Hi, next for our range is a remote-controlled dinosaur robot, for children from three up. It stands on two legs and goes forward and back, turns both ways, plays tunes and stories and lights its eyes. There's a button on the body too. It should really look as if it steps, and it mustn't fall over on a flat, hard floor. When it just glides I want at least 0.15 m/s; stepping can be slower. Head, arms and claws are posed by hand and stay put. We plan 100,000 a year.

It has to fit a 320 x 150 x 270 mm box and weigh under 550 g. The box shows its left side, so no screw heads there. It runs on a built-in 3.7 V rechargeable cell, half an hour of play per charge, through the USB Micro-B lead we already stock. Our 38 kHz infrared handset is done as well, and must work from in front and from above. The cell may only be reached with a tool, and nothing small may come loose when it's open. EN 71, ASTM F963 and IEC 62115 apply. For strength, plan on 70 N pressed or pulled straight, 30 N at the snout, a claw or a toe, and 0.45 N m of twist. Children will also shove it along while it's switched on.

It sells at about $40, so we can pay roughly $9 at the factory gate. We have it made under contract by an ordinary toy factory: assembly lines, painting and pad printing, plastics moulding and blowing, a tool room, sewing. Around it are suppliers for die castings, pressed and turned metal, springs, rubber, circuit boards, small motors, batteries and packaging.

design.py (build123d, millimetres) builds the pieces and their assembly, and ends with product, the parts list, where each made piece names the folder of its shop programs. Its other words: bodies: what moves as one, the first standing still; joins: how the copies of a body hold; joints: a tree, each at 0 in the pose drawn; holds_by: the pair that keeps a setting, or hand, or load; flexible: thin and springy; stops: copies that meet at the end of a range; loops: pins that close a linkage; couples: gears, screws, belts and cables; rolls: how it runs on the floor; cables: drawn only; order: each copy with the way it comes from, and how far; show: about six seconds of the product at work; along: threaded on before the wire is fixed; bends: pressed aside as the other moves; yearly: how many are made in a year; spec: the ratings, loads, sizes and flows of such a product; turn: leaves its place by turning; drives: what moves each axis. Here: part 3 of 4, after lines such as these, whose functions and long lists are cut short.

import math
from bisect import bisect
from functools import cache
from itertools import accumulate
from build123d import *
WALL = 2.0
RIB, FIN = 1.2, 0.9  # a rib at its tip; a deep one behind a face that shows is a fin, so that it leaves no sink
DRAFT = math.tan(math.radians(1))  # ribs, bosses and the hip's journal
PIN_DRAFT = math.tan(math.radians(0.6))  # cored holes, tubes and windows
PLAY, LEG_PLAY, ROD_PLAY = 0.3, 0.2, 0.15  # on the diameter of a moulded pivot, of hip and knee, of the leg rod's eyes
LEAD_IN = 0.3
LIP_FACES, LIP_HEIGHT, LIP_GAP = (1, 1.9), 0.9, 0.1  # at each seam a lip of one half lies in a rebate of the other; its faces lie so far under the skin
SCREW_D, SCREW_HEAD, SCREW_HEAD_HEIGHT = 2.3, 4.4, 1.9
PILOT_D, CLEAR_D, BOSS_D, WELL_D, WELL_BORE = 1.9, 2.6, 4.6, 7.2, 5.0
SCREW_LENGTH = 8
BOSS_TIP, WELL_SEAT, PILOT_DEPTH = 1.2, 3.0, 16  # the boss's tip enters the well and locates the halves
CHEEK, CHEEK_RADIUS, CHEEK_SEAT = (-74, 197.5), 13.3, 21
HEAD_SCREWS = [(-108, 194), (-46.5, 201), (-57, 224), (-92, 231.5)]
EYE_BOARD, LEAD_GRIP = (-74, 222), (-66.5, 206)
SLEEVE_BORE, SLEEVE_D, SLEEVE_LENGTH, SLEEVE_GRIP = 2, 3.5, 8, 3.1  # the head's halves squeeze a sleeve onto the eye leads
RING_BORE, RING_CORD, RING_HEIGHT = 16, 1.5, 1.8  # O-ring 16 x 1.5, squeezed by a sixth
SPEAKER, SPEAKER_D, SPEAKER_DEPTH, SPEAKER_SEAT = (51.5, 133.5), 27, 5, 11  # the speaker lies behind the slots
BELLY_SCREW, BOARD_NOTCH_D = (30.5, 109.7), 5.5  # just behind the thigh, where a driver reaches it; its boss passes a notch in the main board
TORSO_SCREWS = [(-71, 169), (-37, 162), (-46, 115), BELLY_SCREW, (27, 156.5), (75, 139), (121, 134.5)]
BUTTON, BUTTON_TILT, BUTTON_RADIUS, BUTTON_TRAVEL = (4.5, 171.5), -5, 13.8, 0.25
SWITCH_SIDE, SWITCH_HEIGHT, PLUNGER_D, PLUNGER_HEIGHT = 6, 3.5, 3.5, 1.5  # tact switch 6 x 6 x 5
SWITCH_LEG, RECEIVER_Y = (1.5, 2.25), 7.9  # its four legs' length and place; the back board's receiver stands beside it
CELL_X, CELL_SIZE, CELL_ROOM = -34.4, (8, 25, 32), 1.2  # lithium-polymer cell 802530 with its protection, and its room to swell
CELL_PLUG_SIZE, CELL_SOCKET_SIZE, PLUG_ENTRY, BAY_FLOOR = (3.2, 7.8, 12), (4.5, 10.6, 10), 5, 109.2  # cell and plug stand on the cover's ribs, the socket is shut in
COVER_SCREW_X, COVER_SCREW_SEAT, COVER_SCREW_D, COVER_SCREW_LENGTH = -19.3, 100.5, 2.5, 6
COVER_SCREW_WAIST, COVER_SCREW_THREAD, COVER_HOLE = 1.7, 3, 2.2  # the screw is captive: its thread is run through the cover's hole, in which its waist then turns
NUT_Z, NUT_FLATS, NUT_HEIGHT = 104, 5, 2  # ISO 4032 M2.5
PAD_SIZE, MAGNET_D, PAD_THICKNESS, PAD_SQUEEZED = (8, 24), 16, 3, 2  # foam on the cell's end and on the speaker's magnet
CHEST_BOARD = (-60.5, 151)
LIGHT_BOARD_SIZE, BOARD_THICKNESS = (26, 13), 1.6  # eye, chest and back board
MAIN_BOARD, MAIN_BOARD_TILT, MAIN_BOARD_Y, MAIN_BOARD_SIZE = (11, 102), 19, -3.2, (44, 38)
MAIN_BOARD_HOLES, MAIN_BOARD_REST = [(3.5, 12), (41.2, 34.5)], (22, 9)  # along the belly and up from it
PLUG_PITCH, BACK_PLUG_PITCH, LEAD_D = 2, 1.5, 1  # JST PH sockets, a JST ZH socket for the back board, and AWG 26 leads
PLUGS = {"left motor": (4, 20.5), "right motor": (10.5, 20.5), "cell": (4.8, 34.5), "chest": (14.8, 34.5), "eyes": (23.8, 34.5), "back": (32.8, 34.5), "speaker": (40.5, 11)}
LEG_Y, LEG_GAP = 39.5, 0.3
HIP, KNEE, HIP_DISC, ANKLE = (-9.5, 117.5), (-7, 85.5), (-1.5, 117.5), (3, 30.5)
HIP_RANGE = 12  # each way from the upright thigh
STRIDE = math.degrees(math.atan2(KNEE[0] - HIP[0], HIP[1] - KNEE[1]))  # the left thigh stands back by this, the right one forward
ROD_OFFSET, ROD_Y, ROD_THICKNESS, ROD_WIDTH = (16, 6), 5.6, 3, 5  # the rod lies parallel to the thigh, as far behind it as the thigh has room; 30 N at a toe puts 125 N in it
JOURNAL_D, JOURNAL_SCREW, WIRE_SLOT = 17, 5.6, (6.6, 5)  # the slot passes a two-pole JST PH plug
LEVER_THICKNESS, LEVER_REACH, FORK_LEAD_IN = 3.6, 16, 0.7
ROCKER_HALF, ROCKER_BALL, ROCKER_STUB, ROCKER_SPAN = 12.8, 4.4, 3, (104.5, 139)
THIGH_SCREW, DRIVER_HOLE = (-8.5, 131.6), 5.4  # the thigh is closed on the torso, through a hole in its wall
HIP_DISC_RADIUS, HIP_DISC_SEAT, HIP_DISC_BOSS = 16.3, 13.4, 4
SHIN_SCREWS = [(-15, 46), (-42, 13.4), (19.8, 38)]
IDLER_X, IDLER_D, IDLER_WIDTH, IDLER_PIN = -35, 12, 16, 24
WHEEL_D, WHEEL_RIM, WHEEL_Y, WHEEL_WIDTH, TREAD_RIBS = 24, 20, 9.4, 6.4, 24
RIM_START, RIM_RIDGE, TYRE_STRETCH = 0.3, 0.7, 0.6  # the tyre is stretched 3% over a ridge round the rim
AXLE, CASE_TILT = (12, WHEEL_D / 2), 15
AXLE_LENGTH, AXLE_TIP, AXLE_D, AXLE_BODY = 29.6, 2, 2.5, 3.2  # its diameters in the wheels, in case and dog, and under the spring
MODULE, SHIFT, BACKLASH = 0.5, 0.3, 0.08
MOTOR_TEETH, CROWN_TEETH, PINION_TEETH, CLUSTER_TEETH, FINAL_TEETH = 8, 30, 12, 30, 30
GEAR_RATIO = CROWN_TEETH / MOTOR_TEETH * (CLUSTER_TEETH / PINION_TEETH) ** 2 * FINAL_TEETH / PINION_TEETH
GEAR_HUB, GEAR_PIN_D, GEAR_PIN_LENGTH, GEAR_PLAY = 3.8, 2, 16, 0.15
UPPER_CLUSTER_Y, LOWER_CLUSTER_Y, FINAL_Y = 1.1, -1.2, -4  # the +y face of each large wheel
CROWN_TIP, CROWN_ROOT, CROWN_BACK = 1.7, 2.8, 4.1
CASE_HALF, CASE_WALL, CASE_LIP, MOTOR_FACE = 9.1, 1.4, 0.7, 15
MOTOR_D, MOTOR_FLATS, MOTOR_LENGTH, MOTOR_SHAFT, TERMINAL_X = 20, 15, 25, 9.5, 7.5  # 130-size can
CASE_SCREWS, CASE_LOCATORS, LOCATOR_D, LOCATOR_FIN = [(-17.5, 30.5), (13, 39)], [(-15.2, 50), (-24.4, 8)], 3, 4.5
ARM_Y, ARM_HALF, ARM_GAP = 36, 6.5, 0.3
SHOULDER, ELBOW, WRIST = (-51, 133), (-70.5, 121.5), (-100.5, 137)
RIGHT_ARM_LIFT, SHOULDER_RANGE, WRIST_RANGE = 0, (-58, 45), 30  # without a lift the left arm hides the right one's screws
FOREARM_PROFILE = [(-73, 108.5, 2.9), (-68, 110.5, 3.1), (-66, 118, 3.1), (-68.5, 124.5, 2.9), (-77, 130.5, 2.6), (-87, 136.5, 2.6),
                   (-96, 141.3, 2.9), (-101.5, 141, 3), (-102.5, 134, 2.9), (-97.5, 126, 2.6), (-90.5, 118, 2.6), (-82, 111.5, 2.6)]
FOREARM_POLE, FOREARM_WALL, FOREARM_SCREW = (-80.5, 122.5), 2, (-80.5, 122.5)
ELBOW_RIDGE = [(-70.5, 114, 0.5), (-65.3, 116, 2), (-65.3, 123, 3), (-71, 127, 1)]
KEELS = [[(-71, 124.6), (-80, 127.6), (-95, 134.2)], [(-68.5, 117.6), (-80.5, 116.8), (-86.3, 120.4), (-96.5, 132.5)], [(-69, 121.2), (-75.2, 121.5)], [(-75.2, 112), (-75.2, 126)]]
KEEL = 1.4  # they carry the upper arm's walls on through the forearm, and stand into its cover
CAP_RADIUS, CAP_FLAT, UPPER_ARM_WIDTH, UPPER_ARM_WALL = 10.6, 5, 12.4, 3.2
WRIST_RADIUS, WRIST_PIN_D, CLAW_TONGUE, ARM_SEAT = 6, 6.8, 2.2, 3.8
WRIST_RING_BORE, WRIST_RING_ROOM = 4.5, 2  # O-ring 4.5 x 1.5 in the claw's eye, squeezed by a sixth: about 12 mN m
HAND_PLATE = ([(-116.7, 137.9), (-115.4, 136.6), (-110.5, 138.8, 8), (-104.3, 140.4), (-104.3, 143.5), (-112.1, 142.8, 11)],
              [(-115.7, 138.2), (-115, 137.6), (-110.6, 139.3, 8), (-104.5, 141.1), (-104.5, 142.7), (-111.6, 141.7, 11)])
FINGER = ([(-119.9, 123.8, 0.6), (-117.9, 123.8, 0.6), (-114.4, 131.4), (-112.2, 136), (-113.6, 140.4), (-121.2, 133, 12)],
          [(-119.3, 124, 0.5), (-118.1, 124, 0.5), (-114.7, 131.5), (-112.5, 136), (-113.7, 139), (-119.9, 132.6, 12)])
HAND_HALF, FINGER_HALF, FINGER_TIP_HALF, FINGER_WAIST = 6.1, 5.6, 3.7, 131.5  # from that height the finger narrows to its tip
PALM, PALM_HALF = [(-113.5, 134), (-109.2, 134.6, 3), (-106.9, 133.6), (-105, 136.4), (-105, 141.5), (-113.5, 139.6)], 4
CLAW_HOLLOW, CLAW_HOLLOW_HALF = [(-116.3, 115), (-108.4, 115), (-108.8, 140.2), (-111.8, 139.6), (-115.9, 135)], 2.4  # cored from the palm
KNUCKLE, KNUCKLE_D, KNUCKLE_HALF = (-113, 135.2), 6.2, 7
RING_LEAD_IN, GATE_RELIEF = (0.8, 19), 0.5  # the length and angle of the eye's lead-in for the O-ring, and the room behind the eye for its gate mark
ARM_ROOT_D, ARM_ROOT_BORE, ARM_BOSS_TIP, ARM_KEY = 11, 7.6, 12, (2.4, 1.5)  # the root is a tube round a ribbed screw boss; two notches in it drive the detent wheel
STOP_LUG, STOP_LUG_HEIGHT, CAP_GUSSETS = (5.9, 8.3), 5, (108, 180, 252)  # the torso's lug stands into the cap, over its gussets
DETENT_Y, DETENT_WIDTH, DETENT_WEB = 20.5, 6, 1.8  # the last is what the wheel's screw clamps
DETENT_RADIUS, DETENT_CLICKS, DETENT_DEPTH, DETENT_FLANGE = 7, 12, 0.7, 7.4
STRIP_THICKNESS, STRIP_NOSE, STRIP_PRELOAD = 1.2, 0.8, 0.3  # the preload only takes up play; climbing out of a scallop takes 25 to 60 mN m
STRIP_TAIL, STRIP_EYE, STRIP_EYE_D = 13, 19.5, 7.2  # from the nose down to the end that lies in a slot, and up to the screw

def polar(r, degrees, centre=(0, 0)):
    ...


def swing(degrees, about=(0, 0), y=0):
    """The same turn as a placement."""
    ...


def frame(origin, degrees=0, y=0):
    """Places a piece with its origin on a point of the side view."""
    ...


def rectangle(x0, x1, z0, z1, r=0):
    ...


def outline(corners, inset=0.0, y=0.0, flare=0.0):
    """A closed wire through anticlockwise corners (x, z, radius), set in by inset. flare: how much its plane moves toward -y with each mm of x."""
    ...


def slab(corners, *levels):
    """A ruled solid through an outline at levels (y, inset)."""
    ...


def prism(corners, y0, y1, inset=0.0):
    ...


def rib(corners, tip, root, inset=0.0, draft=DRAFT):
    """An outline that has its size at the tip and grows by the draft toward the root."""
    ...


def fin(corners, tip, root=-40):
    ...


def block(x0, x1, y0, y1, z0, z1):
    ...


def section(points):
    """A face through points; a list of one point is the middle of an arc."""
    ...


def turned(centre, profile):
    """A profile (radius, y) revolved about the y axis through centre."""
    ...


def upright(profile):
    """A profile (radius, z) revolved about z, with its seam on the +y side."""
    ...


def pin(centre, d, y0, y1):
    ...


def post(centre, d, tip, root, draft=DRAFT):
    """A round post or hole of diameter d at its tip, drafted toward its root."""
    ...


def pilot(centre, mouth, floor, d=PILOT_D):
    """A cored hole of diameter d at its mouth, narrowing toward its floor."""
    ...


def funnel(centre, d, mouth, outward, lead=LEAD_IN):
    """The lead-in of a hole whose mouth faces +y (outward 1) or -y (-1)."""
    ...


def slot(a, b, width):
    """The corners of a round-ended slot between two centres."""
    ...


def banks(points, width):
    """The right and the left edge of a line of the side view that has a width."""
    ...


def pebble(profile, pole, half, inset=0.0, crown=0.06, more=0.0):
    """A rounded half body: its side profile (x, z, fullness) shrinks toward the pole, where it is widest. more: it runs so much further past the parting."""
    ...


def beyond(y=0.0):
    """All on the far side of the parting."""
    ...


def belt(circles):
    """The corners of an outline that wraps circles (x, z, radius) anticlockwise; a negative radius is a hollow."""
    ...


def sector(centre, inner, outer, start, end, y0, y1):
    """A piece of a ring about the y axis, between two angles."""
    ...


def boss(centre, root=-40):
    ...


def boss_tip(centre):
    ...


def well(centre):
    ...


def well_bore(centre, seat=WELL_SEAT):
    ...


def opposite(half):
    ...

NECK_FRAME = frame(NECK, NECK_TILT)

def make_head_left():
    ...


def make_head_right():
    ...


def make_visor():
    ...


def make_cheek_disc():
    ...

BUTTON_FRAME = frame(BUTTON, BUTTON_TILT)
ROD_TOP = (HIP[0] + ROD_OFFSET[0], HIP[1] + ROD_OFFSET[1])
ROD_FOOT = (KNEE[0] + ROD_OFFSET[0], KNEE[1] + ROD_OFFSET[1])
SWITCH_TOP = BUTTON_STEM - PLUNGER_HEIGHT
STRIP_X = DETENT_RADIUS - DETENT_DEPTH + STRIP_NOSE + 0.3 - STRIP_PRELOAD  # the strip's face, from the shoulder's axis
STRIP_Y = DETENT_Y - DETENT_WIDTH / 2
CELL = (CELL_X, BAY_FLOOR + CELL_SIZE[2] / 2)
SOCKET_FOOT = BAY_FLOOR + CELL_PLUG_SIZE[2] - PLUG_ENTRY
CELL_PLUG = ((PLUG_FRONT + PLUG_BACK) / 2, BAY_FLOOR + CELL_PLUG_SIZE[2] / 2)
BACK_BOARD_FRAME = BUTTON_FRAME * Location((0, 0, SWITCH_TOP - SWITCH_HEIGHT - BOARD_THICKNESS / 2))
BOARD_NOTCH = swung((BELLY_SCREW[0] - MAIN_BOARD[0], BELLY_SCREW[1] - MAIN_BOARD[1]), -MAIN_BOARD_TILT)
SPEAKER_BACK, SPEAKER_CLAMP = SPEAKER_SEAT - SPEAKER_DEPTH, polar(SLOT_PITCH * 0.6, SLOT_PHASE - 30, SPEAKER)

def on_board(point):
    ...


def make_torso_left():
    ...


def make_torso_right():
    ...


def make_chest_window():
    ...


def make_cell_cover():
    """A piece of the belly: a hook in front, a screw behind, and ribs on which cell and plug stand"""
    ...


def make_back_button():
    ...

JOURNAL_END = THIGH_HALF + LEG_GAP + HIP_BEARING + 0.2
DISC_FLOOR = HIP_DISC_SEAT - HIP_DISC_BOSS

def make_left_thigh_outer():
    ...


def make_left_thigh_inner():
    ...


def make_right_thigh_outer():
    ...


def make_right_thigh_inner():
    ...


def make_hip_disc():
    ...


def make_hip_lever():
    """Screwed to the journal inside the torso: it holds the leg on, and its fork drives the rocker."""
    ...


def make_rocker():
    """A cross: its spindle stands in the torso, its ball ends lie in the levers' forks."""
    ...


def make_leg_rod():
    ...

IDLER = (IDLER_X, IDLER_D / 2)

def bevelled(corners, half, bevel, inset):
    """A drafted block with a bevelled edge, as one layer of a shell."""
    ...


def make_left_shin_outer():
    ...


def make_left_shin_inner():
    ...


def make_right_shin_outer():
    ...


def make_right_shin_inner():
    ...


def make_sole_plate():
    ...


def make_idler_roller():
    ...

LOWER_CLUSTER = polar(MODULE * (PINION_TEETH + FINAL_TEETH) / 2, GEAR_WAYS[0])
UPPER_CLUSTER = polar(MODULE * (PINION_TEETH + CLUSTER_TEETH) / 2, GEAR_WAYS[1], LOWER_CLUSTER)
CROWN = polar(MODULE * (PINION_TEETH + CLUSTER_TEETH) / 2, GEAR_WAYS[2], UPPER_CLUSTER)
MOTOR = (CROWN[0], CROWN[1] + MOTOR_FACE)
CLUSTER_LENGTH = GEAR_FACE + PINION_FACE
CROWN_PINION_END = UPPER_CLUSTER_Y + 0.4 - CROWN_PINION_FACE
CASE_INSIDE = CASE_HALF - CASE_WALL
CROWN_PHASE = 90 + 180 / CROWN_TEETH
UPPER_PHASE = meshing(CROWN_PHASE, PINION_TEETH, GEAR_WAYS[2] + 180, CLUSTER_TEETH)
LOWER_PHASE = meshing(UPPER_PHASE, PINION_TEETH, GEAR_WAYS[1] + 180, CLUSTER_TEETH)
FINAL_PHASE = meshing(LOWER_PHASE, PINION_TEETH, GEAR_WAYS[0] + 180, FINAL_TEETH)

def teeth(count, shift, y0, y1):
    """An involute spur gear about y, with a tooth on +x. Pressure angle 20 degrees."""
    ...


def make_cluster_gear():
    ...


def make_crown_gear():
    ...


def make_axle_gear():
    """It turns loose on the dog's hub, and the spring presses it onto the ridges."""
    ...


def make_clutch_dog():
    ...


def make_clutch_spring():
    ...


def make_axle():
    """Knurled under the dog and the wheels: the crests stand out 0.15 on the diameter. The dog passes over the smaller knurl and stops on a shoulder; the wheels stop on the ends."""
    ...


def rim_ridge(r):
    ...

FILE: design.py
def make_wheel():
    r, hole, floor = WHEEL_RIM / 2, AXLE_TIP / 2 - 0.015, AXLE_LENGTH / 2 - WHEEL_Y
    with BuildPart() as wheel:
        add(turned((0, 0), [(hole + 0.5, 0), (2.8, 0), (2.9, RIM_START), (r - 0.04, RIM_START), *rim_ridge(r), (r - 0.04, WHEEL_WIDTH - 0.4), (r - 0.4, WHEEL_WIDTH), (r - 1.4, WHEEL_WIDTH),
                            (r - 1.55, 1.8), (2.75, 1.8), (2.6, WHEEL_WIDTH), (0, WHEEL_WIDTH), (0, floor), (hole, floor), (hole, 0.5)]))
    return wheel.part


def make_tyre():
    r, hole, step = WHEEL_D / 2, (WHEEL_RIM - TYRE_STRETCH) / 2, 360 / TREAD_RIBS
    tread = [point for k in range(TREAD_RIBS) for point in (polar(r - 0.5, step * (k - 0.4)), polar(r, step * (k - 0.3)), [polar(r, step * k)], polar(r, step * (k + 0.3)), polar(r - 0.5, step * (k + 0.4)))]
    with BuildPart() as tyre:
        with BuildSketch(Plane.XZ.offset(-WHEEL_WIDTH)):
            add(section(tread))
        extrude(amount=WHEEL_WIDTH - RIM_START)
        add(turned((0, 0), [(0, 0), (hole, 0), *rim_ridge(hole), (hole, WHEEL_WIDTH + 1), (0, WHEEL_WIDTH + 1)]), mode=Mode.SUBTRACT)
    return tyre.part


def case_outline():
    """The inside of the gear case."""
    left, right, top = MOTOR[0] - MOTOR_D / 2 - 0.15, MOTOR[0] + MOTOR_D / 2 + 0.15, MOTOR[1] + MOTOR_LENGTH + 0.1
    return belt([(0, 0, right), (right - 0.5, top - 0.5, 0.5), (left + 0.5, top - 0.5, 0.5), (left - 2, UPPER_CLUSTER[1] + 10.5, -2), (*UPPER_CLUSTER, 8.3), (*LOWER_CLUSTER, 8.3)])


def case_skin(inset):
    return slab(case_outline(), (0, inset - CASE_WALL - 0.15), (inset - CASE_HALF, inset - CASE_WALL))


def motor_notches():
    """For the motor's two bearing bosses and its terminals."""
    bosses = [upright([(0, z0), (r, z0), (r, z1), (0, z1)]).moved(frame(MOTOR)) for r, z0, z1 in ((3.05, -2, 1), (5.05, MOTOR_LENGTH - 1, MOTOR_LENGTH + 3))]
    return bosses + [block(MOTOR[0] + x - 1.2, MOTOR[0] + x + 1.2, -1.5, 1, MOTOR[1] + MOTOR_LENGTH - 1, MOTOR[1] + MOTOR_LENGTH + 3) for x in (-TERMINAL_X, TERMINAL_X)]


def case_rebate(more=0.0):
    return prism(case_outline(), -LIP_HEIGHT - LIP_GAP - more, 1, -CASE_LIP - 0.15 - LIP_GAP / 2 - more).cut(prism(case_outline(), -2, 2, 0.1))


def case_half(faces, lid):
    """faces: how far from the parting the bosses of lower cluster, upper cluster and crown end. The train is built up in the lid, whose deep holes stand the pins up."""
    ear = lambda at, d, y: post(at, d, y, 0)
    web = lambda at, y: rib(slot(at, (at[0] - math.copysign(5.5, at[0] - MOTOR[0]), at[1] - 1.5 * (at[1] < MOTOR[1])), 2), y, 0)
    with BuildPart() as case:
        add(case_skin(0))
        add([shape for at in CASE_LOCATORS for shape in (ear(at, LOCATOR_D + 2.6, -CASE_HALF), web(at, 0.5 - CASE_HALF))])
        for at in CASE_SCREWS:
            add([ear(at, BOSS_D, 1 - CASE_HALF), web(at, 1.5 - CASE_HALF)] if lid else [ear(at, 5.2, -WALL), web(at, -WALL)])
        add(case_skin(CASE_WALL), mode=Mode.SUBTRACT)
        add(rib(rectangle(MOTOR[0] - MOTOR_D / 2 - 0.6, MOTOR[0] + MOTOR_D / 2 + 0.6, MOTOR[1] - 1.5, MOTOR[1] - 0.15), 0, -CASE_INSIDE - 0.3))
        add([block(MOTOR[0] - 5, MOTOR[0] + 5, -CASE_INSIDE - 0.3, -MOTOR_FLATS / 2 - 0.08, MOTOR[1] + z, MOTOR[1] + z + RIB) for z in (4, 18)])
        for at, face in zip((LOWER_CLUSTER, UPPER_CLUSTER, CROWN), faces):
            add(post(at, GEAR_HUB, -face, -CASE_INSIDE - 0.3))
            add([pilot(at, 2, -GEAR_PIN_LENGTH / 2 - 0.1, GEAR_PIN_D + 0.23), funnel(at, GEAR_PIN_D + 0.1, -face, 1, 0.25)], mode=Mode.SUBTRACT)
        if lid:
            add(prism(case_outline(), 0, LIP_HEIGHT, -CASE_LIP - 0.15).cut(prism(case_outline(), -1, 2, -0.17)))
        else:
            add(case_rebate(), mode=Mode.SUBTRACT)
        add(pilot((0, 0), -2, -12, AXLE_D + 0.35), mode=Mode.SUBTRACT)
        add([pilot(at, -CASE_HALF, 1, LOCATOR_D + 0.2) for at in CASE_LOCATORS] + [pilot(at, 0, -12) if lid else pin(at, CLEAR_D, 1, -12) for at in CASE_SCREWS], mode=Mode.SUBTRACT)
        add(motor_notches(), mode=Mode.SUBTRACT)
    return case.part


def make_gear_case():
    return case_half((CLUSTER_LENGTH - LOWER_CLUSTER_Y + GEAR_PLAY, CLUSTER_LENGTH - UPPER_CLUSTER_Y + GEAR_PLAY, 0.2 - CROWN_PINION_END), lid=False)


def make_gear_case_lid():
    return opposite(case_half((LOWER_CLUSTER_Y + GEAR_PLAY, UPPER_CLUSTER_Y + GEAR_PLAY, CROWN_BACK + 0.1), lid=True))


def make_motor():
    with BuildPart() as motor:
        Cylinder(MOTOR_D / 2, MOTOR_LENGTH, align=(Align.CENTER, Align.CENTER, Align.MIN))
        Box(MOTOR_D, MOTOR_FLATS, 3 * MOTOR_LENGTH, mode=Mode.INTERSECT)
        add(upright([(0, -1.6), (3, -1.6), (3, 1), (5, 1), (5, MOTOR_LENGTH + 2), (0, MOTOR_LENGTH + 2)]))
        add([block(x - 0.15, x + 0.15, -1, 1, MOTOR_LENGTH, MOTOR_LENGTH + 4) for x in (-TERMINAL_X, TERMINAL_X)])
        add(upright([(0, -2), (1.03, -2), (1.03, MOTOR_LENGTH - 1), (0, MOTOR_LENGTH - 1)]), mode=Mode.SUBTRACT)
    return motor.part


def make_motor_shaft():
    with BuildPart() as shaft:
        add(upright([(0, -MOTOR_SHAFT), (1, -MOTOR_SHAFT), (1, MOTOR_LENGTH - 1.05), (0, MOTOR_LENGTH - 1.05)]))
        add(teeth(MOTOR_TEETH, SHIFT, -MOTOR_SHAFT + 0.3, -MOTOR_SHAFT + 4.3).moved(Location((0, 0, 0), (90, 0, 0))))
    return shaft.part


def make_capacitor():
    with BuildPart() as capacitor:
        add(pin((0, 2.5), 4.5, -1.1, 1.1))
        add([block(-TERMINAL_X + 0.15, TERMINAL_X - 0.15, -0.25, 0.25, 0.3, 0.8)])
    return capacitor.part


# ---------------------------------------------------------------- arms
ARM_WAY = math.degrees(math.atan2(ELBOW[1] - SHOULDER[1], ELBOW[0] - SHOULDER[0]))
ARM_FRAME = frame(SHOULDER, ARM_WAY)
UPPER_ARM = math.dist(SHOULDER, ELBOW)
ARM_ROOT_END = ARM_Y - DETENT_Y - 0.05
DETENT_STEM = ARM_Y - DETENT_Y - ARM_BOSS_TIP
CLAW_WAY, CLAW_SPREAD = 174, 30  # the tongue's direction from the wrist, and its half angle


@cache
def forearm_skin(inset):
    return pebble(FOREARM_PROFILE, FOREARM_POLE, ARM_HALF, inset, crown=0.2)


def upper_arm(inset):
    half = UPPER_ARM_WIDTH / 2
    corners = rectangle(0, UPPER_ARM - 0.5, -half, half, 1.5)
    if inset:
        return slab(rectangle(-1, UPPER_ARM - 0.5, -half, half, 1.5), (7, inset - 0.1), (inset - 2.4, inset + 0.3)).moved(ARM_FRAME)
    return slab(corners, (ARM_HALF - 0.7, 0.12), (0.05, 0), (-1.1, 0.25), (-2.4, 1.4)).moved(ARM_FRAME)


def cap_outline():
    r = CAP_RADIUS
    return [(CAP_FLAT, -r, 1.5), (CAP_FLAT, r, 1.5), (-r, r, r - 0.3), (-r, -r, r - 0.3)]


def cap_core(inset):
    return slab(cap_outline(), (7, inset - 0.1), (0.2, inset), (inset - 3.4, inset + 1.5)).moved(ARM_FRAME)


def claw_room():
    reach = CLAW_SPREAD + WRIST_RANGE
    relief = sector(WRIST, 3, WRIST_RADIUS - 1.1 + GATE_RELIEF, -WRIST_RANGE - 10, WRIST_RANGE + 10, -0.9, 1)
    return pin(WRIST, 2 * WRIST_RADIUS - 2.2, -CLAW_TONGUE, 1).fuse(sector(WRIST, 3, 9, CLAW_WAY - reach, CLAW_WAY + reach, -CLAW_TONGUE, 1), relief)


@cache
def forearm_half():
    """The forearm's outside with the wrist disc, cleared for the claw."""
    with BuildPart() as half:
        add(forearm_skin(0))
        add(turned(WRIST, [(0, 0.2), (WRIST_RADIUS, 0.2), (WRIST_RADIUS - 0.1, 0.5 - ARM_HALF), (WRIST_RADIUS - 0.6, -ARM_HALF), (0, -ARM_HALF)]))
        add(bevelled(ELBOW_RIDGE, 3, 0.8, 0))
        add(beyond(), mode=Mode.SUBTRACT)
        add(claw_room(), mode=Mode.SUBTRACT)
    return half.part


def forearm_room(feature):
    return forearm_skin(FOREARM_WALL).cut(post(WRIST, 2 * WRIST_RADIUS + 0.2, 1, -10), feature)


def keels():
    half = forearm_skin(FOREARM_WALL + 0.25).cut(beyond())
    room = forearm_skin(FOREARM_WALL - 0.3).cut(beyond()).fuse(half.mirror(Plane.XZ)).cut(post(WRIST, 2 * WRIST_RADIUS + 0.8, 8, -0.01), post(WRIST, 2 * WRIST_RADIUS - 1, 0, -8))
    return [fin(right + left[::-1], ARM_HALF, -ARM_HALF) & room for right, left in (banks(line, KEEL) for line in KEELS)]


def arm_root():
    """A tube from the cap's skin into the torso. It is one with the upper arm's walls, and gussets tie it to the cap's rim"""
    r = lambda y: ARM_ROOT_D / 2 - (y - ARM_HALF) * PIN_DRAFT
    floor = WALL - 3.4
    gusset = fin(rectangle(ARM_ROOT_D / 2 - 1, CAP_RADIUS - 1.6, -RIB / 2, RIB / 2), ARM_HALF - STOP_LUG_HEIGHT, floor - 0.2)
    tube = turned((0, 0), [(0, floor - 0.3), (r(floor), floor - 0.3), (r(ARM_ROOT_END), ARM_ROOT_END - LEAD_IN), (r(ARM_ROOT_END) - LEAD_IN, ARM_ROOT_END), (0, ARM_ROOT_END)])
    return tube.fuse(*[gusset.moved(swing(angle)) for angle in CAP_GUSSETS]).moved(ARM_FRAME)


def root_room():
    """The inside of the root, round its ribbed boss, and the notches for the detent wheel's keys."""
    floor, (width, depth) = WALL - 3.4, ARM_KEY
    ribs = [fin(rectangle(-ARM_ROOT_D / 2, ARM_ROOT_D / 2, -RIB / 2, RIB / 2), ARM_BOSS_TIP - 0.5, floor - 1).moved(swing(angle)) for angle in (0, 90)]
    room = pilot((0, 0), ARM_ROOT_END, floor, ARM_ROOT_BORE).cut(post((0, 0), BOSS_D, ARM_BOSS_TIP, floor - 1, PIN_DRAFT), *ribs).moved(ARM_FRAME)
    notches = prism(rectangle(-width / 2 - 0.05, width / 2 + 0.05, -ARM_ROOT_D, ARM_ROOT_D), ARM_ROOT_END - depth - 0.2, ARM_ROOT_END + 1).moved(frame(SHOULDER))
    return [room, notches, pilot(SHOULDER, ARM_BOSS_TIP, floor + 0.2)]


@cache
def left_arm():
    elbow = rectangle(0, UPPER_ARM - 0.5, -UPPER_ARM_WIDTH / 2, UPPER_ARM_WIDTH / 2, 1.5)
    elbow_wall = rib(elbow, 1, -9, -0.05).cut(slab(elbow, (2, UPPER_ARM_WALL + 0.4), (-10, UPPER_ARM_WALL + 0.7))).moved(ARM_FRAME)
    with BuildPart() as arm:
        add(forearm_half())
        add([upper_arm(0), slab(cap_outline(), (ARM_HALF, 0.12), (0.1, 0), (-1.8, 0.6), (-3, 1.9), (-3.6, 3.4)).moved(ARM_FRAME)])
        add(forearm_room(boss(FOREARM_SCREW, -10)).cut(beyond(), elbow_wall), mode=Mode.SUBTRACT)
        add([upper_arm(UPPER_ARM_WALL), cap_core(WALL), prism(cap_outline(), -5, -3.25, 4.2).moved(ARM_FRAME)], mode=Mode.SUBTRACT)
        add([boss_tip(FOREARM_SCREW), post(WRIST, WRIST_PIN_D, CLAW_TONGUE - WRIST_RING_ROOM, -CLAW_TONGUE - 0.5), pin(WRIST, BOSS_D, CLAW_TONGUE, 0), arm_root(), *keels()])
        add([pilot(WRIST, CLAW_TONGUE, 1.4 - ARM_HALF), *root_room()], mode=Mode.SUBTRACT)
    return arm.part


@cache
def right_arm_cover():
    half = UPPER_ARM_WIDTH / 2 + 0.15
    with BuildPart() as cover:
        add(forearm_half())
        add(forearm_room(well(FOREARM_SCREW)), mode=Mode.SUBTRACT)
        add([well_bore(FOREARM_SCREW, ARM_SEAT), pin(WRIST, CLEAR_D, 0, -10), pin(WRIST, WELL_BORE, -ARM_SEAT, -10)], mode=Mode.SUBTRACT)
        add(prism(rectangle(0, UPPER_ARM - 0.35, -half, half, 1.5), -10, 1).moved(ARM_FRAME), mode=Mode.SUBTRACT)
    return cover.part


def make_left_arm():
    return left_arm()


def make_right_arm():
    return opposite(left_arm())


def make_left_arm_cover():
    return opposite(right_arm_cover())


def make_right_arm_cover():
    return right_arm_cover()


def from_wrist(point):
    return point[0] - WRIST[0], point[1] - WRIST[1], *point[2:]


def claw_hollow():
    ring = lambda side: Wire.make_polygon([(x, side * (CLAW_HOLLOW_HALF - z * DRAFT), z) for x, z in map(from_wrist, CLAW_HOLLOW)])
    return Solid.make_loft([ring(-1), ring(1)], ruled=True)


def crowned(outlines, half):
    """A plate of the claw, lofted from its outline in the middle to the one at its side."""
    blend = lambda f: [from_wrist([a + (b - a) * f for a, b in zip(*pair)]) for pair in zip(*outlines)]
    return Solid.make_loft([outline(blend(0.3 * t + 0.7 * t * t), 0, -half * t) for t in (0, 0.5, 1)])


def finger_taper():
    waist, tip = FINGER_WAIST - WRIST[1], FINGER[0][0][1] - WRIST[1]
    slope = (FINGER_HALF - FINGER_TIP_HALF) / (waist - tip)
    corners = [(-FINGER_HALF - slope, waist + 1), (slope - FINGER_TIP_HALF, tip - 1), (-10, tip - 1), (-10, waist + 1)]
    return Solid.extrude(section([(-30, y, z) for y, z in corners]), (30, 0, 0))


def make_claw():
    face, eye, (lead, angle) = PLAY / 2 - CLAW_TONGUE, (WRIST_PIN_D + PLAY) / 2, RING_LEAD_IN
    knuckle, mouth = KNUCKLE_D / 2, eye + (lead + 0.1) * math.tan(math.radians(angle))
    with BuildPart() as claw:
        add(crowned(FINGER, FINGER_HALF))
        add(finger_taper(), mode=Mode.SUBTRACT)
        add([crowned(HAND_PLATE, HAND_HALF), slab([from_wrist(point) for point in PALM], (0, 0), (0.4 - PALM_HALF, 0.1), (-PALM_HALF, 0.5))])
        add(turned(from_wrist(KNUCKLE), [(0, 0), (knuckle, 0), (knuckle - 0.12, 0.4 - KNUCKLE_HALF), (knuckle - 0.5, -KNUCKLE_HALF), (0, -KNUCKLE_HALF)]))
        add(post((0, 0), 2 * WRIST_RADIUS + 0.8, face, -10, PIN_DRAFT), mode=Mode.SUBTRACT)
        add(sector((0, 0), 1, WRIST_RADIUS + 0.55, 90, CLAW_WAY - CLAW_SPREAD, -10, 1), mode=Mode.SUBTRACT)
        add([pin((0, 0), 2 * WRIST_RADIUS - 2.6, 0, face), sector((0, 0), 4, WRIST_RADIUS + 1.2, CLAW_WAY - CLAW_SPREAD, CLAW_WAY + CLAW_SPREAD, face, 0)])
        add(turned((0, 0), [(0, 1), (eye, 1), (eye, face + lead), (mouth, face - 0.1), (0, face - 0.1)]), mode=Mode.SUBTRACT)
        mirror(about=Plane.XZ)
        add(claw_hollow(), mode=Mode.SUBTRACT)
    return claw.part


def make_detent_wheel():
    step, stem, (width, depth) = 360 / DETENT_CLICKS, ARM_ROOT_BORE / 2 - 0.1, ARM_KEY
    scallops = lambda r: [point for k in range(DETENT_CLICKS) for point in (polar(r, step * (k - 0.4)), [polar(r - DETENT_DEPTH, step * k)], polar(r, step * (k + 0.4)))]
    with BuildPart() as wheel:
        for y, r in ((0, DETENT_RADIUS - 0.4), (0.8, DETENT_RADIUS - 0.05), (DETENT_WIDTH + 0.1, DETENT_RADIUS + 0.05)):
            with BuildSketch(Plane.XZ.offset(-y)):
                add(section(scallops(r)))
        loft(ruled=True)
        add(pin((0, 0), 2 * DETENT_FLANGE, DETENT_WIDTH + 0.1, DETENT_WIDTH + 1.1))
        add([turned((0, 0), [(0, 0), (stem, 0), (stem - 0.08, LEAD_IN - DETENT_STEM), (stem - 0.08 - LEAD_IN, -DETENT_STEM), (0, -DETENT_STEM)]),
             slab(rectangle(-width / 2, width / 2, 0.4 - ARM_ROOT_D / 2, ARM_ROOT_D / 2 - 0.4), (0, 0), (LEAD_IN - depth, 0), (-depth, LEAD_IN))])
        add([pin((0, 0), CLEAR_D, -DETENT_STEM, 0), post((0, 0), SCREW_HEAD + 0.3, DETENT_WEB - DETENT_STEM, DETENT_WIDTH), post((0, 0), 2 * DETENT_RADIUS - 5.4, WALL, DETENT_WIDTH + 2)], mode=Mode.SUBTRACT)
    return wheel.part


def make_detent_strip():
    """A leaf with a nose; its eye is a cup on each side, for the torso's boss and the screw's head, so that it fits left and right."""
    eye, half = (STRIP_THICKNESS / 2, STRIP_EYE), DETENT_WIDTH / 2 - 0.2
    with BuildPart() as strip:
        with BuildSketch(Plane.XZ):
            add(section([(0, -STRIP_TAIL), (STRIP_THICKNESS, -STRIP_TAIL), (STRIP_THICKNESS, STRIP_EYE), (0, STRIP_EYE), (0, STRIP_NOSE), (-0.3, STRIP_NOSE), [(-0.3 - STRIP_NOSE, 0)], (-0.3, -STRIP_NOSE), (0, -STRIP_NOSE)]))
        extrude(amount=half)
        add(post(eye, STRIP_EYE_D, -half, 0))
        add([post(eye, BOSS_D + 0.2, -WALL / 2, -half - 1), pin(eye, CLEAR_D, 1, -half)], mode=Mode.SUBTRACT)
        mirror(about=Plane.XZ)
    return strip.part


# ---------------------------------------------------------------- boards and bought parts
def make_main_board():
    length, height = MAIN_BOARD_SIZE
    with BuildPart() as board:
        with BuildSketch():
            Rectangle(length, height, align=(Align.MIN, Align.MAX))
            with Locations(*[(x, -up) for x, up in MAIN_BOARD_HOLES]):
                Circle(CLEAR_D / 2, mode=Mode.SUBTRACT)
            with Locations((BOARD_NOTCH[0], 0)):
                SlotCenterToCenter(2 * BOARD_NOTCH[1], BOARD_NOTCH_D, rotation=90, mode=Mode.SUBTRACT)
        extrude(amount=BOARD_THICKNESS)
    return board.part


def light_board():
    with BuildPart() as board:
        Box(*LIGHT_BOARD_SIZE, BOARD_THICKNESS, align=(Align.CENTER, Align.CENTER, Align.MIN))
    return board.part


def make_eye_board():
    return light_board()


def make_chest_board():
    return light_board()


def make_back_board():
    return light_board()


def make_cell():
    with BuildPart() as cell:
        Box(*CELL_SIZE)
        fillet(cell.edges().filter_by(Axis.Z), 2)
    return cell.part


def make_cell_plug():
    with BuildPart() as plug:
        Box(*CELL_PLUG_SIZE)
        chamfer(plug.edges().group_by(Axis.Z)[-1], LEAD_IN)
    return plug.part


def make_cell_socket():
    with BuildPart() as socket:
        Box(*CELL_SOCKET_SIZE, align=(Align.CENTER, Align.CENTER, Align.MIN))
        chamfer(socket.edges().filter_by(Axis.Z), 0.5)
        Box(CELL_PLUG_SIZE[0] + 0.1, CELL_PLUG_SIZE[1] + 0.1, 2 * PLUG_ENTRY, mode=Mode.SUBTRACT)
    return socket.part


def make_speaker_pad():
    with BuildPart() as pad:
        Cylinder(MAGNET_D / 2, PAD_THICKNESS, align=(Align.CENTER, Align.CENTER, Align.MIN))
    return pad.part


def make_cell_pad():
    with BuildPart() as pad:
        Box(*PAD_SIZE, PAD_THICKNESS, align=(Align.CENTER, Align.CENTER, Align.MIN))
    return pad.part


def make_lead_sleeve():
    with BuildPart() as sleeve:
        Cylinder(SLEEVE_D / 2, SLEEVE_LENGTH)
        Hole(SLEEVE_BORE / 2)
    return sleeve.part


def make_speaker():
    r = SPEAKER_D / 2
    with BuildPart() as speaker:
        add(turned((0, 0), [(0, 0.8), (r - 1.5, 0.8), (r - 1.5, 0), (r, 0), (r, 2), (r - 3, 2.8), (MAGNET_D / 2, 2.8), (MAGNET_D / 2, SPEAKER_DEPTH), (0, SPEAKER_DEPTH)]))
    return speaker.part


def make_tact_switch():
    with BuildPart() as switch:
        Box(SWITCH_SIDE, SWITCH_SIDE, SWITCH_HEIGHT, align=(Align.CENTER, Align.CENTER, Align.MAX))
        Cylinder(PLUNGER_D / 2 + 0.05, 2 * (1 + BUTTON_TRAVEL), mode=Mode.SUBTRACT)
        with Locations(*[(0, y, -SWITCH_HEIGHT) for y in (-SWITCH_LEG[1], SWITCH_LEG[1])]):
            Box(SWITCH_SIDE + 2 * SWITCH_LEG[0], 0.7, 0.3, align=(Align.CENTER, Align.CENTER, Align.MIN))
    return switch.part


def make_switch_plunger():
    with BuildPart() as plunger:
        with Locations((0, 0, -1)):
            Cylinder(PLUNGER_D / 2, PLUNGER_HEIGHT + 1, align=(Align.CENTER, Align.CENTER, Align.MIN))
    return plunger.part


def make_screw():
    length = SCREW_LENGTH
    with BuildPart() as screw:
        with BuildSketch(Plane.XZ):
            add(section([(0, -length), (0.25, -length), (SCREW_D / 2, 0.8 * SCREW_D - length), (SCREW_D / 2, 0), (SCREW_HEAD / 2, 0), (SCREW_HEAD / 2, 1.1), (1.45, SCREW_HEAD_HEIGHT), (0, SCREW_HEAD_HEIGHT)]))
        revolve(axis=Axis.Z)
        with Locations((0, 0, SCREW_HEAD_HEIGHT)):
            Box(2.2, 0.5, 2, mode=Mode.SUBTRACT)
            Box(0.5, 2.2, 2, mode=Mode.SUBTRACT)
    return screw.part


def make_cover_screw():
    r, waist, thread_end = COVER_SCREW_D / 2, COVER_SCREW_WAIST / 2, COVER_SCREW_THREAD - COVER_SCREW_LENGTH
    with BuildPart() as screw:
        add(upright([(0, -COVER_SCREW_LENGTH), (r - 0.3, -COVER_SCREW_LENGTH), (r, 0.3 - COVER_SCREW_LENGTH), (r, thread_end), (waist, thread_end), (waist, 0), (2 * r, 0), (2 * r, 0.9), (1.45, 2.1), (0, 2.1)]))
        with Locations((0, 0, 2.1)):
            Box(2.5, 0.55, 2.4, mode=Mode.SUBTRACT)
            Box(0.55, 2.5, 2.4, mode=Mode.SUBTRACT)
    return screw.part


def make_cover_nut():
    with BuildPart() as nut:
        with BuildSketch():
            RegularPolygon(NUT_FLATS / 2, 6, major_radius=False)
            Circle(COVER_SCREW_D / 2, mode=Mode.SUBTRACT)
        extrude(amount=NUT_HEIGHT)
    return nut.part


def make_dowel(length):
    with BuildPart() as dowel:
        Cylinder(GEAR_PIN_D / 2, length, align=(Align.CENTER, Align.CENTER, Align.MIN))
        chamfer(dowel.edges().filter_by(GeomType.CIRCLE), 0.2)
    return dowel.part


def make_ring(bore):
    with BuildPart() as ring:
        Torus((bore + RING_CORD) / 2, RING_CORD / 2)
    return ring.part


# ---------------------------------------------------------------- where the pieces stand
SIDES = {"left": -1, "right": 1}
STEP = 2 * (HIP[0] - KNEE[0])  # the right foot stands this far along x from the left one
OVER = Rot(180, 0, 0)
THIGH_AT = {-1: Location((0, -LEG_Y, 0)), 1: swing(-2 * STRIDE, HIP, LEG_Y)}
SHIN_AT = {-1: Location((0, -LEG_Y, 0)), 1: Location((STEP, LEG_Y, 0))}
CASE_AT = {s: SHIN_AT[s] * frame(AXLE, CASE_TILT) for s in (-1, 1)}
ARM_AT = {-1: Location((0, -ARM_Y, 0)), 1: swing(-RIGHT_ARM_LIFT, SHOULDER, ARM_Y)}
DETENT_AT = {-1: frame(SHOULDER, 0, -DETENT_Y), 1: frame(SHOULDER, -RIGHT_ARM_LIFT, DETENT_Y) * OVER}
STRIP_AT = {s: frame(SHOULDER, -RIGHT_ARM_LIFT * (s > 0), s * STRIP_Y) * Location((STRIP_X, 0, 0)) for s in (-1, 1)}
LEVER_AT = {-1: frame(HIP, STRIDE, JOURNAL_END - LEG_Y), 1: frame(HIP, -STRIDE, LEG_Y - JOURNAL_END) * Rot(0, 0, 180)}
ROCKER_POSE, ROCKER_RANGE = (math.degrees(math.asin(LEVER_REACH * math.tan(math.radians(hip)) / ROCKER_HALF)) for hip in (-STRIDE, HIP_RANGE))
BALL_DRIFT = 1.03 * LEVER_REACH / ROCKER_HALF  # a ball moves inward by this for each mm that it climbs in its fork
ROCKER_AT = Location((HIP[0], 0, HIP[1] + LEVER_REACH), (0, 0, ROCKER_POSE))
MAIN_BOARD_AT = frame(MAIN_BOARD, MAIN_BOARD_TILT, MAIN_BOARD_Y) * Rot(-90, 0, 0)
FORWARD = Location(Plane((BOARD_THICKNESS / 2, 0, 0), (0, -1, 0), (-1, 0, 0)))
EYE_BOARD_AT, CHEST_BOARD_AT = frame(EYE_BOARD) * FORWARD, frame(CHEST_BOARD) * FORWARD
BACK_BOARD_AT = BACK_BOARD_FRAME * Location((0, 0, -BOARD_THICKNESS / 2), (0, 0, -90))
SWITCH_AT = BUTTON_FRAME * Location((0, 0, SWITCH_TOP))


def facing(point, y, side):
    """Places a piece whose z axis points along y, toward that side."""
    return Location((point[0], y, point[1]), (-90 * side, 0, 0))


def outward(point, y, side):
    """Places a piece that is drawn for the left side, y from the middle."""
    return frame(point, 0, side * y) * (OVER if side > 0 else Location())


def spot(place, x=0, y=0, z=0):
    return list((place * Location((x, y, z))).position)


def way(place, x, y, z):
    return [a - b for a, b in zip(spot(place, x, y, z), spot(place))]

SCREWS = {
    "torso": [facing(at, WELL_SEAT, 1) for at in TORSO_SCREWS],
    "head": [facing(at, WELL_SEAT, 1) for at in HEAD_SCREWS],
    "board": [facing(on_board(at), MAIN_BOARD_Y + BOARD_THICKNESS, 1) for at in MAIN_BOARD_HOLES],
    **{f"{name} {joint}": places for name, s in SIDES.items() for joint, places in {
        "cheek": [facing(CHEEK, s * (CHEEK_SEAT - WALL), -s)],
        "detent": [DETENT_AT[s] * facing((0, 0), DETENT_WEB - DETENT_STEM, 1)],
        "strip": [STRIP_AT[s] * facing((STRIP_THICKNESS / 2, STRIP_EYE), -s * WALL / 2, -s)],
        "arm": [ARM_AT[s] * facing(at, -s * ARM_SEAT, -s) for at in (WRIST, FOREARM_SCREW)],
        "lever": [LEVER_AT[s] * facing((0, z), WALL, 1) for z in (-JOURNAL_SCREW, JOURNAL_SCREW)],
        "disc": [THIGH_AT[s] * facing(HIP_DISC, s * (DISC_FLOOR - 1.3 * RIB), -s)],
        "thigh": [THIGH_AT[s] * facing(at, -s * WELL_SEAT, -s) for at in (KNEE, THIGH_SCREW)],
        "shin": [SHIN_AT[s] * facing(at, -s * WELL_SEAT, -s) for at in SHIN_SCREWS],
        "case": [CASE_AT[s] * facing(at, -WALL, -1) for at in CASE_SCREWS]}.items()}}


def screws(*joints):
    names = [joint for joint, places in SCREWS.items() for _ in places]
    return [f"Screw-{k + 1}" for k, joint in enumerate(names) if joint in joints]


if __name__ == "__main__":
    both = (-1, 1)
    cheek_disc, hip_disc, claw, detent_wheel, detent_strip = make_cheek_disc(), make_hip_disc(), make_claw(), make_detent_wheel(), make_detent_strip()
    hip_lever, leg_rod, sole_plate, idler_roller = make_hip_lever(), make_leg_rod(), make_sole_plate(), make_idler_roller()
    gear_case, gear_case_lid, motor, motor_shaft, capacitor = make_gear_case(), make_gear_case_lid(), make_motor(), make_motor_shaft(), make_capacitor()
    crown_gear, cluster_gear, axle_gear, axle, wheel, tyre = make_crown_gear(), make_cluster_gear(), make_axle_gear(), make_axle(), make_wheel(), make_tyre()
    clutch_dog, clutch_spring = make_clutch_dog(), make_clutch_spring()
    screw, gear_pin, idler_pin, wrist_ring = make_screw(), make_dowel(GEAR_PIN_LENGTH), make_dowel(IDLER_PIN), make_ring(WRIST_RING_BORE)
    wheel_places = [CASE_AT[s] * Rot(0, 0, turn) * Location((0, WHEEL_Y, 0)) * Rot(0, -CASE_TILT if turn else CASE_TILT, 0) for s in both for turn in (0, 180)]
    cluster_places = [CASE_AT[s] * frame(*at) for s in both for at in ((LOWER_CLUSTER, LOWER_PHASE, LOWER_CLUSTER_Y), (UPPER_CLUSTER, UPPER_PHASE, UPPER_CLUSTER_Y))]
    assembly = Compound(children=[
        Location() * make_torso_left(),  # Torso left-1
        Location() * make_torso_right(),  # Torso right-1
        Location() * make_chest_window(),  # Chest window-1
        BUTTON_FRAME * make_back_button(),  # Back button-1
        SWITCH_AT * make_tact_switch(),  # Tact switch-1
        SWITCH_AT * make_switch_plunger(),  # Switch plunger-1
        MAIN_BOARD_AT * make_main_board(),  # Main board-1
        CHEST_BOARD_AT * make_chest_board(),  # Chest board-1
        BACK_BOARD_AT * make_back_board(),  # Back board-1
        frame(CELL) * make_cell(),  # Cell-1
        frame(CELL_PLUG) * make_cell_plug(),  # Cell plug-1
        frame((CELL_PLUG[0], SOCKET_FOOT)) * make_cell_socket(),  # Cell socket-1
        Location() * make_cell_cover(),  # Cell cover-1
        Location((COVER_SCREW_X, 0, NUT_Z), (0, 0, 90)) * make_cover_nut(),  # Cover nut-1
        Location((COVER_SCREW_X, 0, COVER_SCREW_SEAT)) * OVER * make_cover_screw(),  # Cover screw-1
        frame(SPEAKER, 0, -SPEAKER_SEAT) * make_speaker(),  # Speaker-1
        Location((CELL_X, 0, BAY_FLOOR + CELL_SIZE[2])) * make_cell_pad(),  # Cell pad-1
        facing(SPEAKER, -SPEAKER_BACK, 1) * make_speaker_pad(),  # Speaker pad-1
        ROCKER_AT * make_rocker(),  # Rocker-1
        NECK_FRAME * Location((0, 0, RING_HEIGHT)) * make_ring(RING_BORE),  # Neck ring-1
        Location() * make_head_left(),  # Head left-1
        Location() * make_head_right(),  # Head right-1
        Location() * make_visor(),  # Visor-1
        EYE_BOARD_AT * make_eye_board(),  # Eye board-1
        frame(LEAD_GRIP) * make_lead_sleeve(),  # Lead sleeve-1
        *[outward(CHEEK, CHEEK_SEAT, s) * cheek_disc for s in both],  # Cheek disc
        ARM_AT[-1] * make_left_arm(),  # Left arm-1
        ARM_AT[-1] * make_left_arm_cover(),  # Left arm cover-1
        ARM_AT[1] * make_right_arm(),  # Right arm-1
        ARM_AT[1] * make_right_arm_cover(),  # Right arm cover-1
        *[ARM_AT[s] * frame(WRIST) * claw for s in both],  # Claw
        *[ARM_AT[s] * facing(WRIST, -s * (CLAW_TONGUE - WRIST_RING_ROOM / 2), 1) * wrist_ring for s in both],  # Wrist ring
        *[DETENT_AT[s] * detent_wheel for s in both],  # Detent wheel
        *[STRIP_AT[s] * detent_strip for s in both],  # Detent strip
        THIGH_AT[-1] * make_left_thigh_outer(),  # Left thigh outer-1
        THIGH_AT[-1] * make_left_thigh_inner(),  # Left thigh inner-1
        THIGH_AT[1] * make_right_thigh_outer(),  # Right thigh outer-1
        THIGH_AT[1] * make_right_thigh_inner(),  # Right thigh inner-1
        *[THIGH_AT[s] * outward(HIP_DISC, HIP_DISC_SEAT, s) * hip_disc for s in both],  # Hip disc
        *[LEVER_AT[s] * hip_lever for s in both],  # Hip lever
        *[frame(ROD_TOP, -s * STRIDE, s * (LEG_Y - ROD_Y - ROD_THICKNESS / 2)) * leg_rod for s in both],  # Leg rod
        SHIN_AT[-1] * make_left_shin_outer(),  # Left shin outer-1
        SHIN_AT[-1] * make_left_shin_inner(),  # Left shin inner-1
        SHIN_AT[1] * make_right_shin_outer(),  # Right shin outer-1
        SHIN_AT[1] * make_right_shin_inner(),  # Right shin inner-1
        *[SHIN_AT[s] * sole_plate for s in both],  # Sole plate
        *[SHIN_AT[s] * frame(IDLER) * idler_roller for s in both],  # Idler roller
        *[SHIN_AT[s] * facing(IDLER, -IDLER_PIN / 2, 1) * idler_pin for s in both],  # Idler pin
        *[CASE_AT[s] * gear_case for s in both],  # Gear case
        *[CASE_AT[s] * gear_case_lid for s in both],  # Gear case lid
        *[CASE_AT[s] * frame(MOTOR) * motor for s in both],  # Motor
        *[CASE_AT[s] * frame(MOTOR) * motor_shaft for s in both],  # Motor shaft
        *[CASE_AT[s] * frame((MOTOR[0], MOTOR[1] + MOTOR_LENGTH + 2.2)) * capacitor for s in both],  # Capacitor
        *[CASE_AT[s] * frame(CROWN, CROWN_PHASE) * crown_gear for s in both],  # Crown gear
        *[place * cluster_gear for place in cluster_places],  # Cluster gear
        *[CASE_AT[s] * facing(at, -GEAR_PIN_LENGTH / 2, 1) * gear_pin for s in both for at in (LOWER_CLUSTER, UPPER_CLUSTER, CROWN)],  # Gear pin
        *[CASE_AT[s] * frame((0, 0), FINAL_PHASE) * axle_gear for s in both],  # Axle gear
        *[CASE_AT[s] * frame((0, 0), FINAL_PHASE) * clutch_dog for s in both],  # Clutch dog
        *[CASE_AT[s] * facing((0, 0), FINAL_Y, 1) * clutch_spring for s in both],  # Clutch spring
        *[CASE_AT[s] * facing((0, 0), 0, 1) * axle for s in both],  # Axle
        *[place * wheel for place in wheel_places],  # Wheel
        *[place * tyre for place in wheel_places],  # Tyre
        *[place * screw for places in SCREWS.values() for place in places],  # Screw
    ])


# ---------------------------------------------------------------- the product
def made(names, material, finish):
    return {name: {"folder": name.lower().replace(" ", "_"), "material": material, "finish": finish} for name in names}


def put(copies, side=None, travel=60):
    step = {"put": [copies] if isinstance(copies, str) else copies}
    return {**step, "from": side if isinstance(side, list) else [0, side, 0], "travel": travel} if side else step


def group(name, *steps):
    return {"group": name, "steps": list(steps)}


def side_of(name):
    """Bodies, joints and assembly of one arm and one leg."""
    s, k, Name = SIDES[name], 1 + (name == "right"), name.capitalize()
    one = lambda piece: f"{piece}-{k}"
    own = lambda piece: f"{Name} {piece}-1"
    lower, upper = f"Cluster gear-{2 * k - 1}", f"Cluster gear-{2 * k}"
    pins = [f"Gear pin-{3 * k - i}" for i in (2, 1, 0)]
    wheels, tyres = ([f"{piece}-{2 * k - i}" for i in (1, 0)] for piece in ("Wheel", "Tyre"))
    fixed = lambda *joints: screws(*[f"{name} {joint}" for joint in joints])
    case, across = CASE_AT[s], [0, 1, 0]
    hinge = lambda joint, on, moves, place, point, **more: {"name": f"{name} {joint}", "type": "hinge", "on": on if on == "torso" else f"{name} {on}", "moves": f"{name} {moves}",
                                                            "at": spot(place, point[0], 0, point[1]), "axis": across, **more}
    gear = lambda follows, drive, ratio, pair: {"follows": f"{name} {follows}", "drive": f"{name} {drive}", "ratio": -ratio, "between": pair}
    shoulder = [end - RIGHT_ARM_LIFT * (s > 0) for end in SHOULDER_RANGE]
    hip = [end - s * STRIDE for end in (-HIP_RANGE, HIP_RANGE)]
    return {
        "bodies": {f"{name} arm": [own("arm"), own("arm cover"), one("Detent wheel"), one("Wrist ring"), *fixed("detent", "arm")],
                   f"{name} claw": [one("Claw")],
                   f"{name} thigh": [own("thigh outer"), own("thigh inner"), one("Hip disc"), one("Hip lever"), *fixed("lever", "disc", "thigh")],
                   f"{name} rod": [one("Leg rod")],
                   f"{name} shin": [own("shin outer"), own("shin inner"), *map(one, ("Sole plate", "Idler pin", "Gear case", "Gear case lid", "Motor", "Capacitor")), *pins, *fixed("shin", "case")],
                   f"{name} wheels": [*map(one, ("Axle", "Clutch dog", "Clutch spring", "Axle gear")), *wheels, *tyres],
                   f"{name} lower cluster": [lower], f"{name} upper cluster": [upper], f"{name} crown": [one("Crown gear")],
                   f"{name} rotor": [one("Motor shaft")], f"{name} roller": [one("Idler roller")]},
        "joins": [[one("Clutch dog"), one("Axle"), "press"], *[[wheel, one("Axle"), "press"] for wheel in wheels], *[[*pair, "press"] for pair in zip(tyres, wheels)],
                  [one("Capacitor"), one("Motor"), "solder"]],
        "joints": [hinge("shoulder", "torso", "arm", ARM_AT[s], SHOULDER, range=shoulder, holds_by=[one("Detent strip"), one("Detent wheel")]),
                   hinge("wrist", "arm", "claw", ARM_AT[s], WRIST, range=[-WRIST_RANGE, WRIST_RANGE], holds_by=[one("Wrist ring"), one("Claw")]),
                   hinge("hip", "torso", "thigh", THIGH_AT[s], HIP, range=hip, holds_by="load"),  # the foot's drive swings it
                   hinge("knee", "thigh", "shin", THIGH_AT[s], KNEE, range=[-hip[1], -hip[0]]),
                   hinge("rod pivot", "torso", "rod", Location((0, s * (LEG_Y - ROD_Y - ROD_THICKNESS / 2), 0)), ROD_TOP, range=hip),
                   hinge("wheel", "shin", "wheels", case, (0, 0)),
                   hinge("lower gear", "shin", "lower cluster", case, LOWER_CLUSTER),
                   hinge("upper gear", "shin", "upper cluster", case, UPPER_CLUSTER),
                   hinge("crown gear", "shin", "crown", case, CROWN),
                   hinge("motor", "shin", "rotor", case, MOTOR, axis=way(case, 0, 0, 1)),
                   hinge("idler", "shin", "roller", SHIN_AT[s], IDLER)],
        "stops": [{"joint": f"{name} hip", "at": end, "between": [own("thigh inner"), f"Torso {name}-1"]} for end in hip]
                 + [{"joint": f"{name} shoulder", "at": end, "between": [own("arm"), f"Torso {name}-1"]} for end in shoulder]
                 + [{"joint": f"{name} wrist", "at": end, "between": [one("Claw"), own("arm")]} for end in (-WRIST_RANGE, WRIST_RANGE)],
        "loops": [{"between": [f"{name} rod", f"{name} shin"], "at": spot(SHIN_AT[s], ROD_FOOT[0], -s * (ROD_Y + ROD_THICKNESS / 2), ROD_FOOT[1]), "axis": across},
                  {"between": [f"{name} thigh", "rocker"], "type": "slot", "at": spot(ROCKER_AT, 0, s * ROCKER_HALF, 0), "axis": across, "along": way(LEVER_AT[s], 0, BALL_DRIFT, 1)}],
        "couples": [gear("lower gear", "wheel", FINAL_TEETH / PINION_TEETH, [lower, one("Axle gear")]),
                    gear("upper gear", "lower gear", CLUSTER_TEETH / PINION_TEETH, [upper, lower]),
                    gear("crown gear", "upper gear", CLUSTER_TEETH / PINION_TEETH, [one("Crown gear"), upper]),
                    gear("motor", "crown gear", CROWN_TEETH / MOTOR_TEETH, [one("Motor shaft"), one("Crown gear")])],
        "bends": [[one("Detent strip"), one("Detent wheel")]],
        # 0.6 mN m at 8,000 rpm and 1 mN m at the driver's current limit, through gears of 70% efficiency: 2 N a foot at 0.17 m/s.
        # With the leg's pivots greased a step takes 0.37 N; the other foot, braked, slews at 0.47 N, and the tyres slip at 0.7 N
        "drives": [{"joint": f"{name} wheel", "by": [one("Motor"), one("Motor shaft")], "rated": round(0.0006 * GEAR_RATIO * 0.7, 3), "peak": round(0.001 * GEAR_RATIO * 0.7, 3),
                    "speed": round(8000 * 6 / GEAR_RATIO), "brake": False}],
        "order": [group(f"{name} axle", put(one("Axle")), put(one("Clutch spring"), -1), put(one("Axle gear"), -1), put(one("Clutch dog"), -1)),
                  group(f"{name} motor", put([one("Motor"), one("Motor shaft")]), put(one("Capacitor"), way(case, 0, 0, 1))),
                  *[group(f"{name} wheel {i + 1}", put(wheels[i]), put(tyres[i], 1 - 2 * i)) for i in (0, 1)],
                  group(f"{name} drive", put(one("Gear case lid")), put(pins, -1), put(one("Crown gear"), -1), put(f"@{name} motor", -1), put(upper, -1), put(lower, -1), put(f"@{name} axle", -1),
                        put(one("Gear case"), -1), put(fixed("case"), -1), put(f"@{name} wheel 1", 1), put(f"@{name} wheel 2", -1)),
                  group(f"{name} shank", put(own("shin inner")), put(one("Idler pin"), s), put([one("Idler roller"), f"@{name} drive", one("Sole plate")], s), put(one("Leg rod"), s),
                        put(own("shin outer"), s), put(fixed("shin"), -s)),
                  group(f"{name} outer thigh", put(own("thigh outer")), put(one("Hip disc"), s), put(fixed("disc"), -s)),
                  group(f"{name} arm", put(own("arm")), put(one("Claw"), -s), put(one("Wrist ring"), -s), put(own("arm cover"), -s), put(fixed("arm"), -s)),
                  # The rod is hooked on its peg, and the motor's leads are threaded, while the thigh is open
                  group(f"{name} body", put(f"Torso {name}-1"), put(own("thigh inner"), s), put(f"@{name} shank", s), put(f"@{name} outer thigh", s), put(fixed("thigh"), -s),
                        put(one("Hip lever"), -s), put(fixed("lever"), -s),
                        put(f"@{name} arm", s), put(one("Detent strip"), -s), put(fixed("strip"), -s), put(one("Detent wheel"), -s), put(fixed("detent"), -s)),
                  group(f"{name} head", put(f"Head {name}-1"), put(one("Cheek disc"), s), put(fixed("cheek"), -s), *([put("Visor-1", 1), put("Eye board-1", 1)] if s < 0 else []))]}


def leads(colours, *stations):
    """Wires side by side through stations: body, point, heading, and the step from one wire to the next."""
    return [{"d": LEAD_D, "finish": f"{colour} plastic",
             "through": [[body, list(Vector(at) + Vector(step) * (k - (len(colours) - 1) / 2)), list(Vector(heading).normalized())] for body, at, heading, step in stations]}
            for k, colour in enumerate(colours)]


def over_board(plug, along, up, height):
    return spot(MAIN_BOARD_AT, PLUGS[plug][0] + along, -PLUGS[plug][1] - up, BOARD_THICKNESS + height)


def into_plug(plug, along, up, height=12, bend=5, pitch=PLUG_PITCH):
    """The last stations of leads that come over the main board heading (along, up), and bend down into their socket."""
    row = way(MAIN_BOARD_AT, pitch * up, -pitch * along, 0)
    return [("torso", over_board(plug, -bend * along, -bend * up, height), way(MAIN_BOARD_AT, along, -up, 0), row),
            *[("torso", over_board(plug, 0, 0, above), (0, -1, 0), row) for above in (height - bend, 0.5)]]


def motor_leads(name):
    """From the motor's terminals, in front of the knee pin, up the thigh and through the hip journal. The right pair has a loop, so that it is plugged in with the torso's halves 100 apart."""
    s, shin, thigh = SIDES[name], f"{name} shin", f"{name} thigh"
    case, place, close = CASE_AT[s], THIGH_AT[s], LEAD_D + 0.2
    stacked = (0, 0, close)
    if s < 0:
        over = [("torso", over_board("left motor", -9.5, 0, above), (0, 1, 0), stacked) for above in (1.5, 7)] + into_plug("left motor", 1, 0)
    else:
        over = [("torso", (-3, 5.5, 114), (1, 0, -0.3), stacked), ("torso", (14, 15, 114), (1, 0.3, 0.1), stacked), ("torso", (36, 16, 119), (1, 0, 0.5), stacked),
                ("torso", (44, 16, 130), (0, 0, 1), (0, close + 0.3, 0)), ("torso", (34, 15.5, 135), (-1, 0, -0.3), (0, 0, close + 0.3)), *into_plug("right motor", -1, 0, 14, pitch=-PLUG_PITCH)]
    pair = leads(("red", "black"),
                 (shin, spot(case, MOTOR[0], 0, MOTOR[1] + MOTOR_LENGTH + 4), way(case, 0, 0, 1), way(case, 2 * TERMINAL_X, 0, 0)),
                 (shin, spot(SHIN_AT[s], KNEE[0] - 7, 0, KNEE[1]), (0, 0, 1), (LEAD_D + 0.4, 0, 0)),
                 (thigh, spot(place, HIP[0] + 10.5, 0, HIP[1] - 6), way(place, 0, 0, 1), way(place, close, 0, 0)),
                 (thigh, spot(place, HIP[0] + 5.5, 0, HIP[1]), way(place, -1, 0, 0), stacked),
                 *[(thigh, (HIP[0], s * (LEG_Y - inward), HIP[1]), (0, -s, 0), stacked) for inward in (6, JOURNAL_END + LEVER_THICKNESS)], *over)
    pair[1]["through"].insert(1, [shin, spot(SHIN_AT[s], KNEE[0] + 0.5, 0, KNEE[1] - 8), [-1, 0, 0.1]])
    return pair
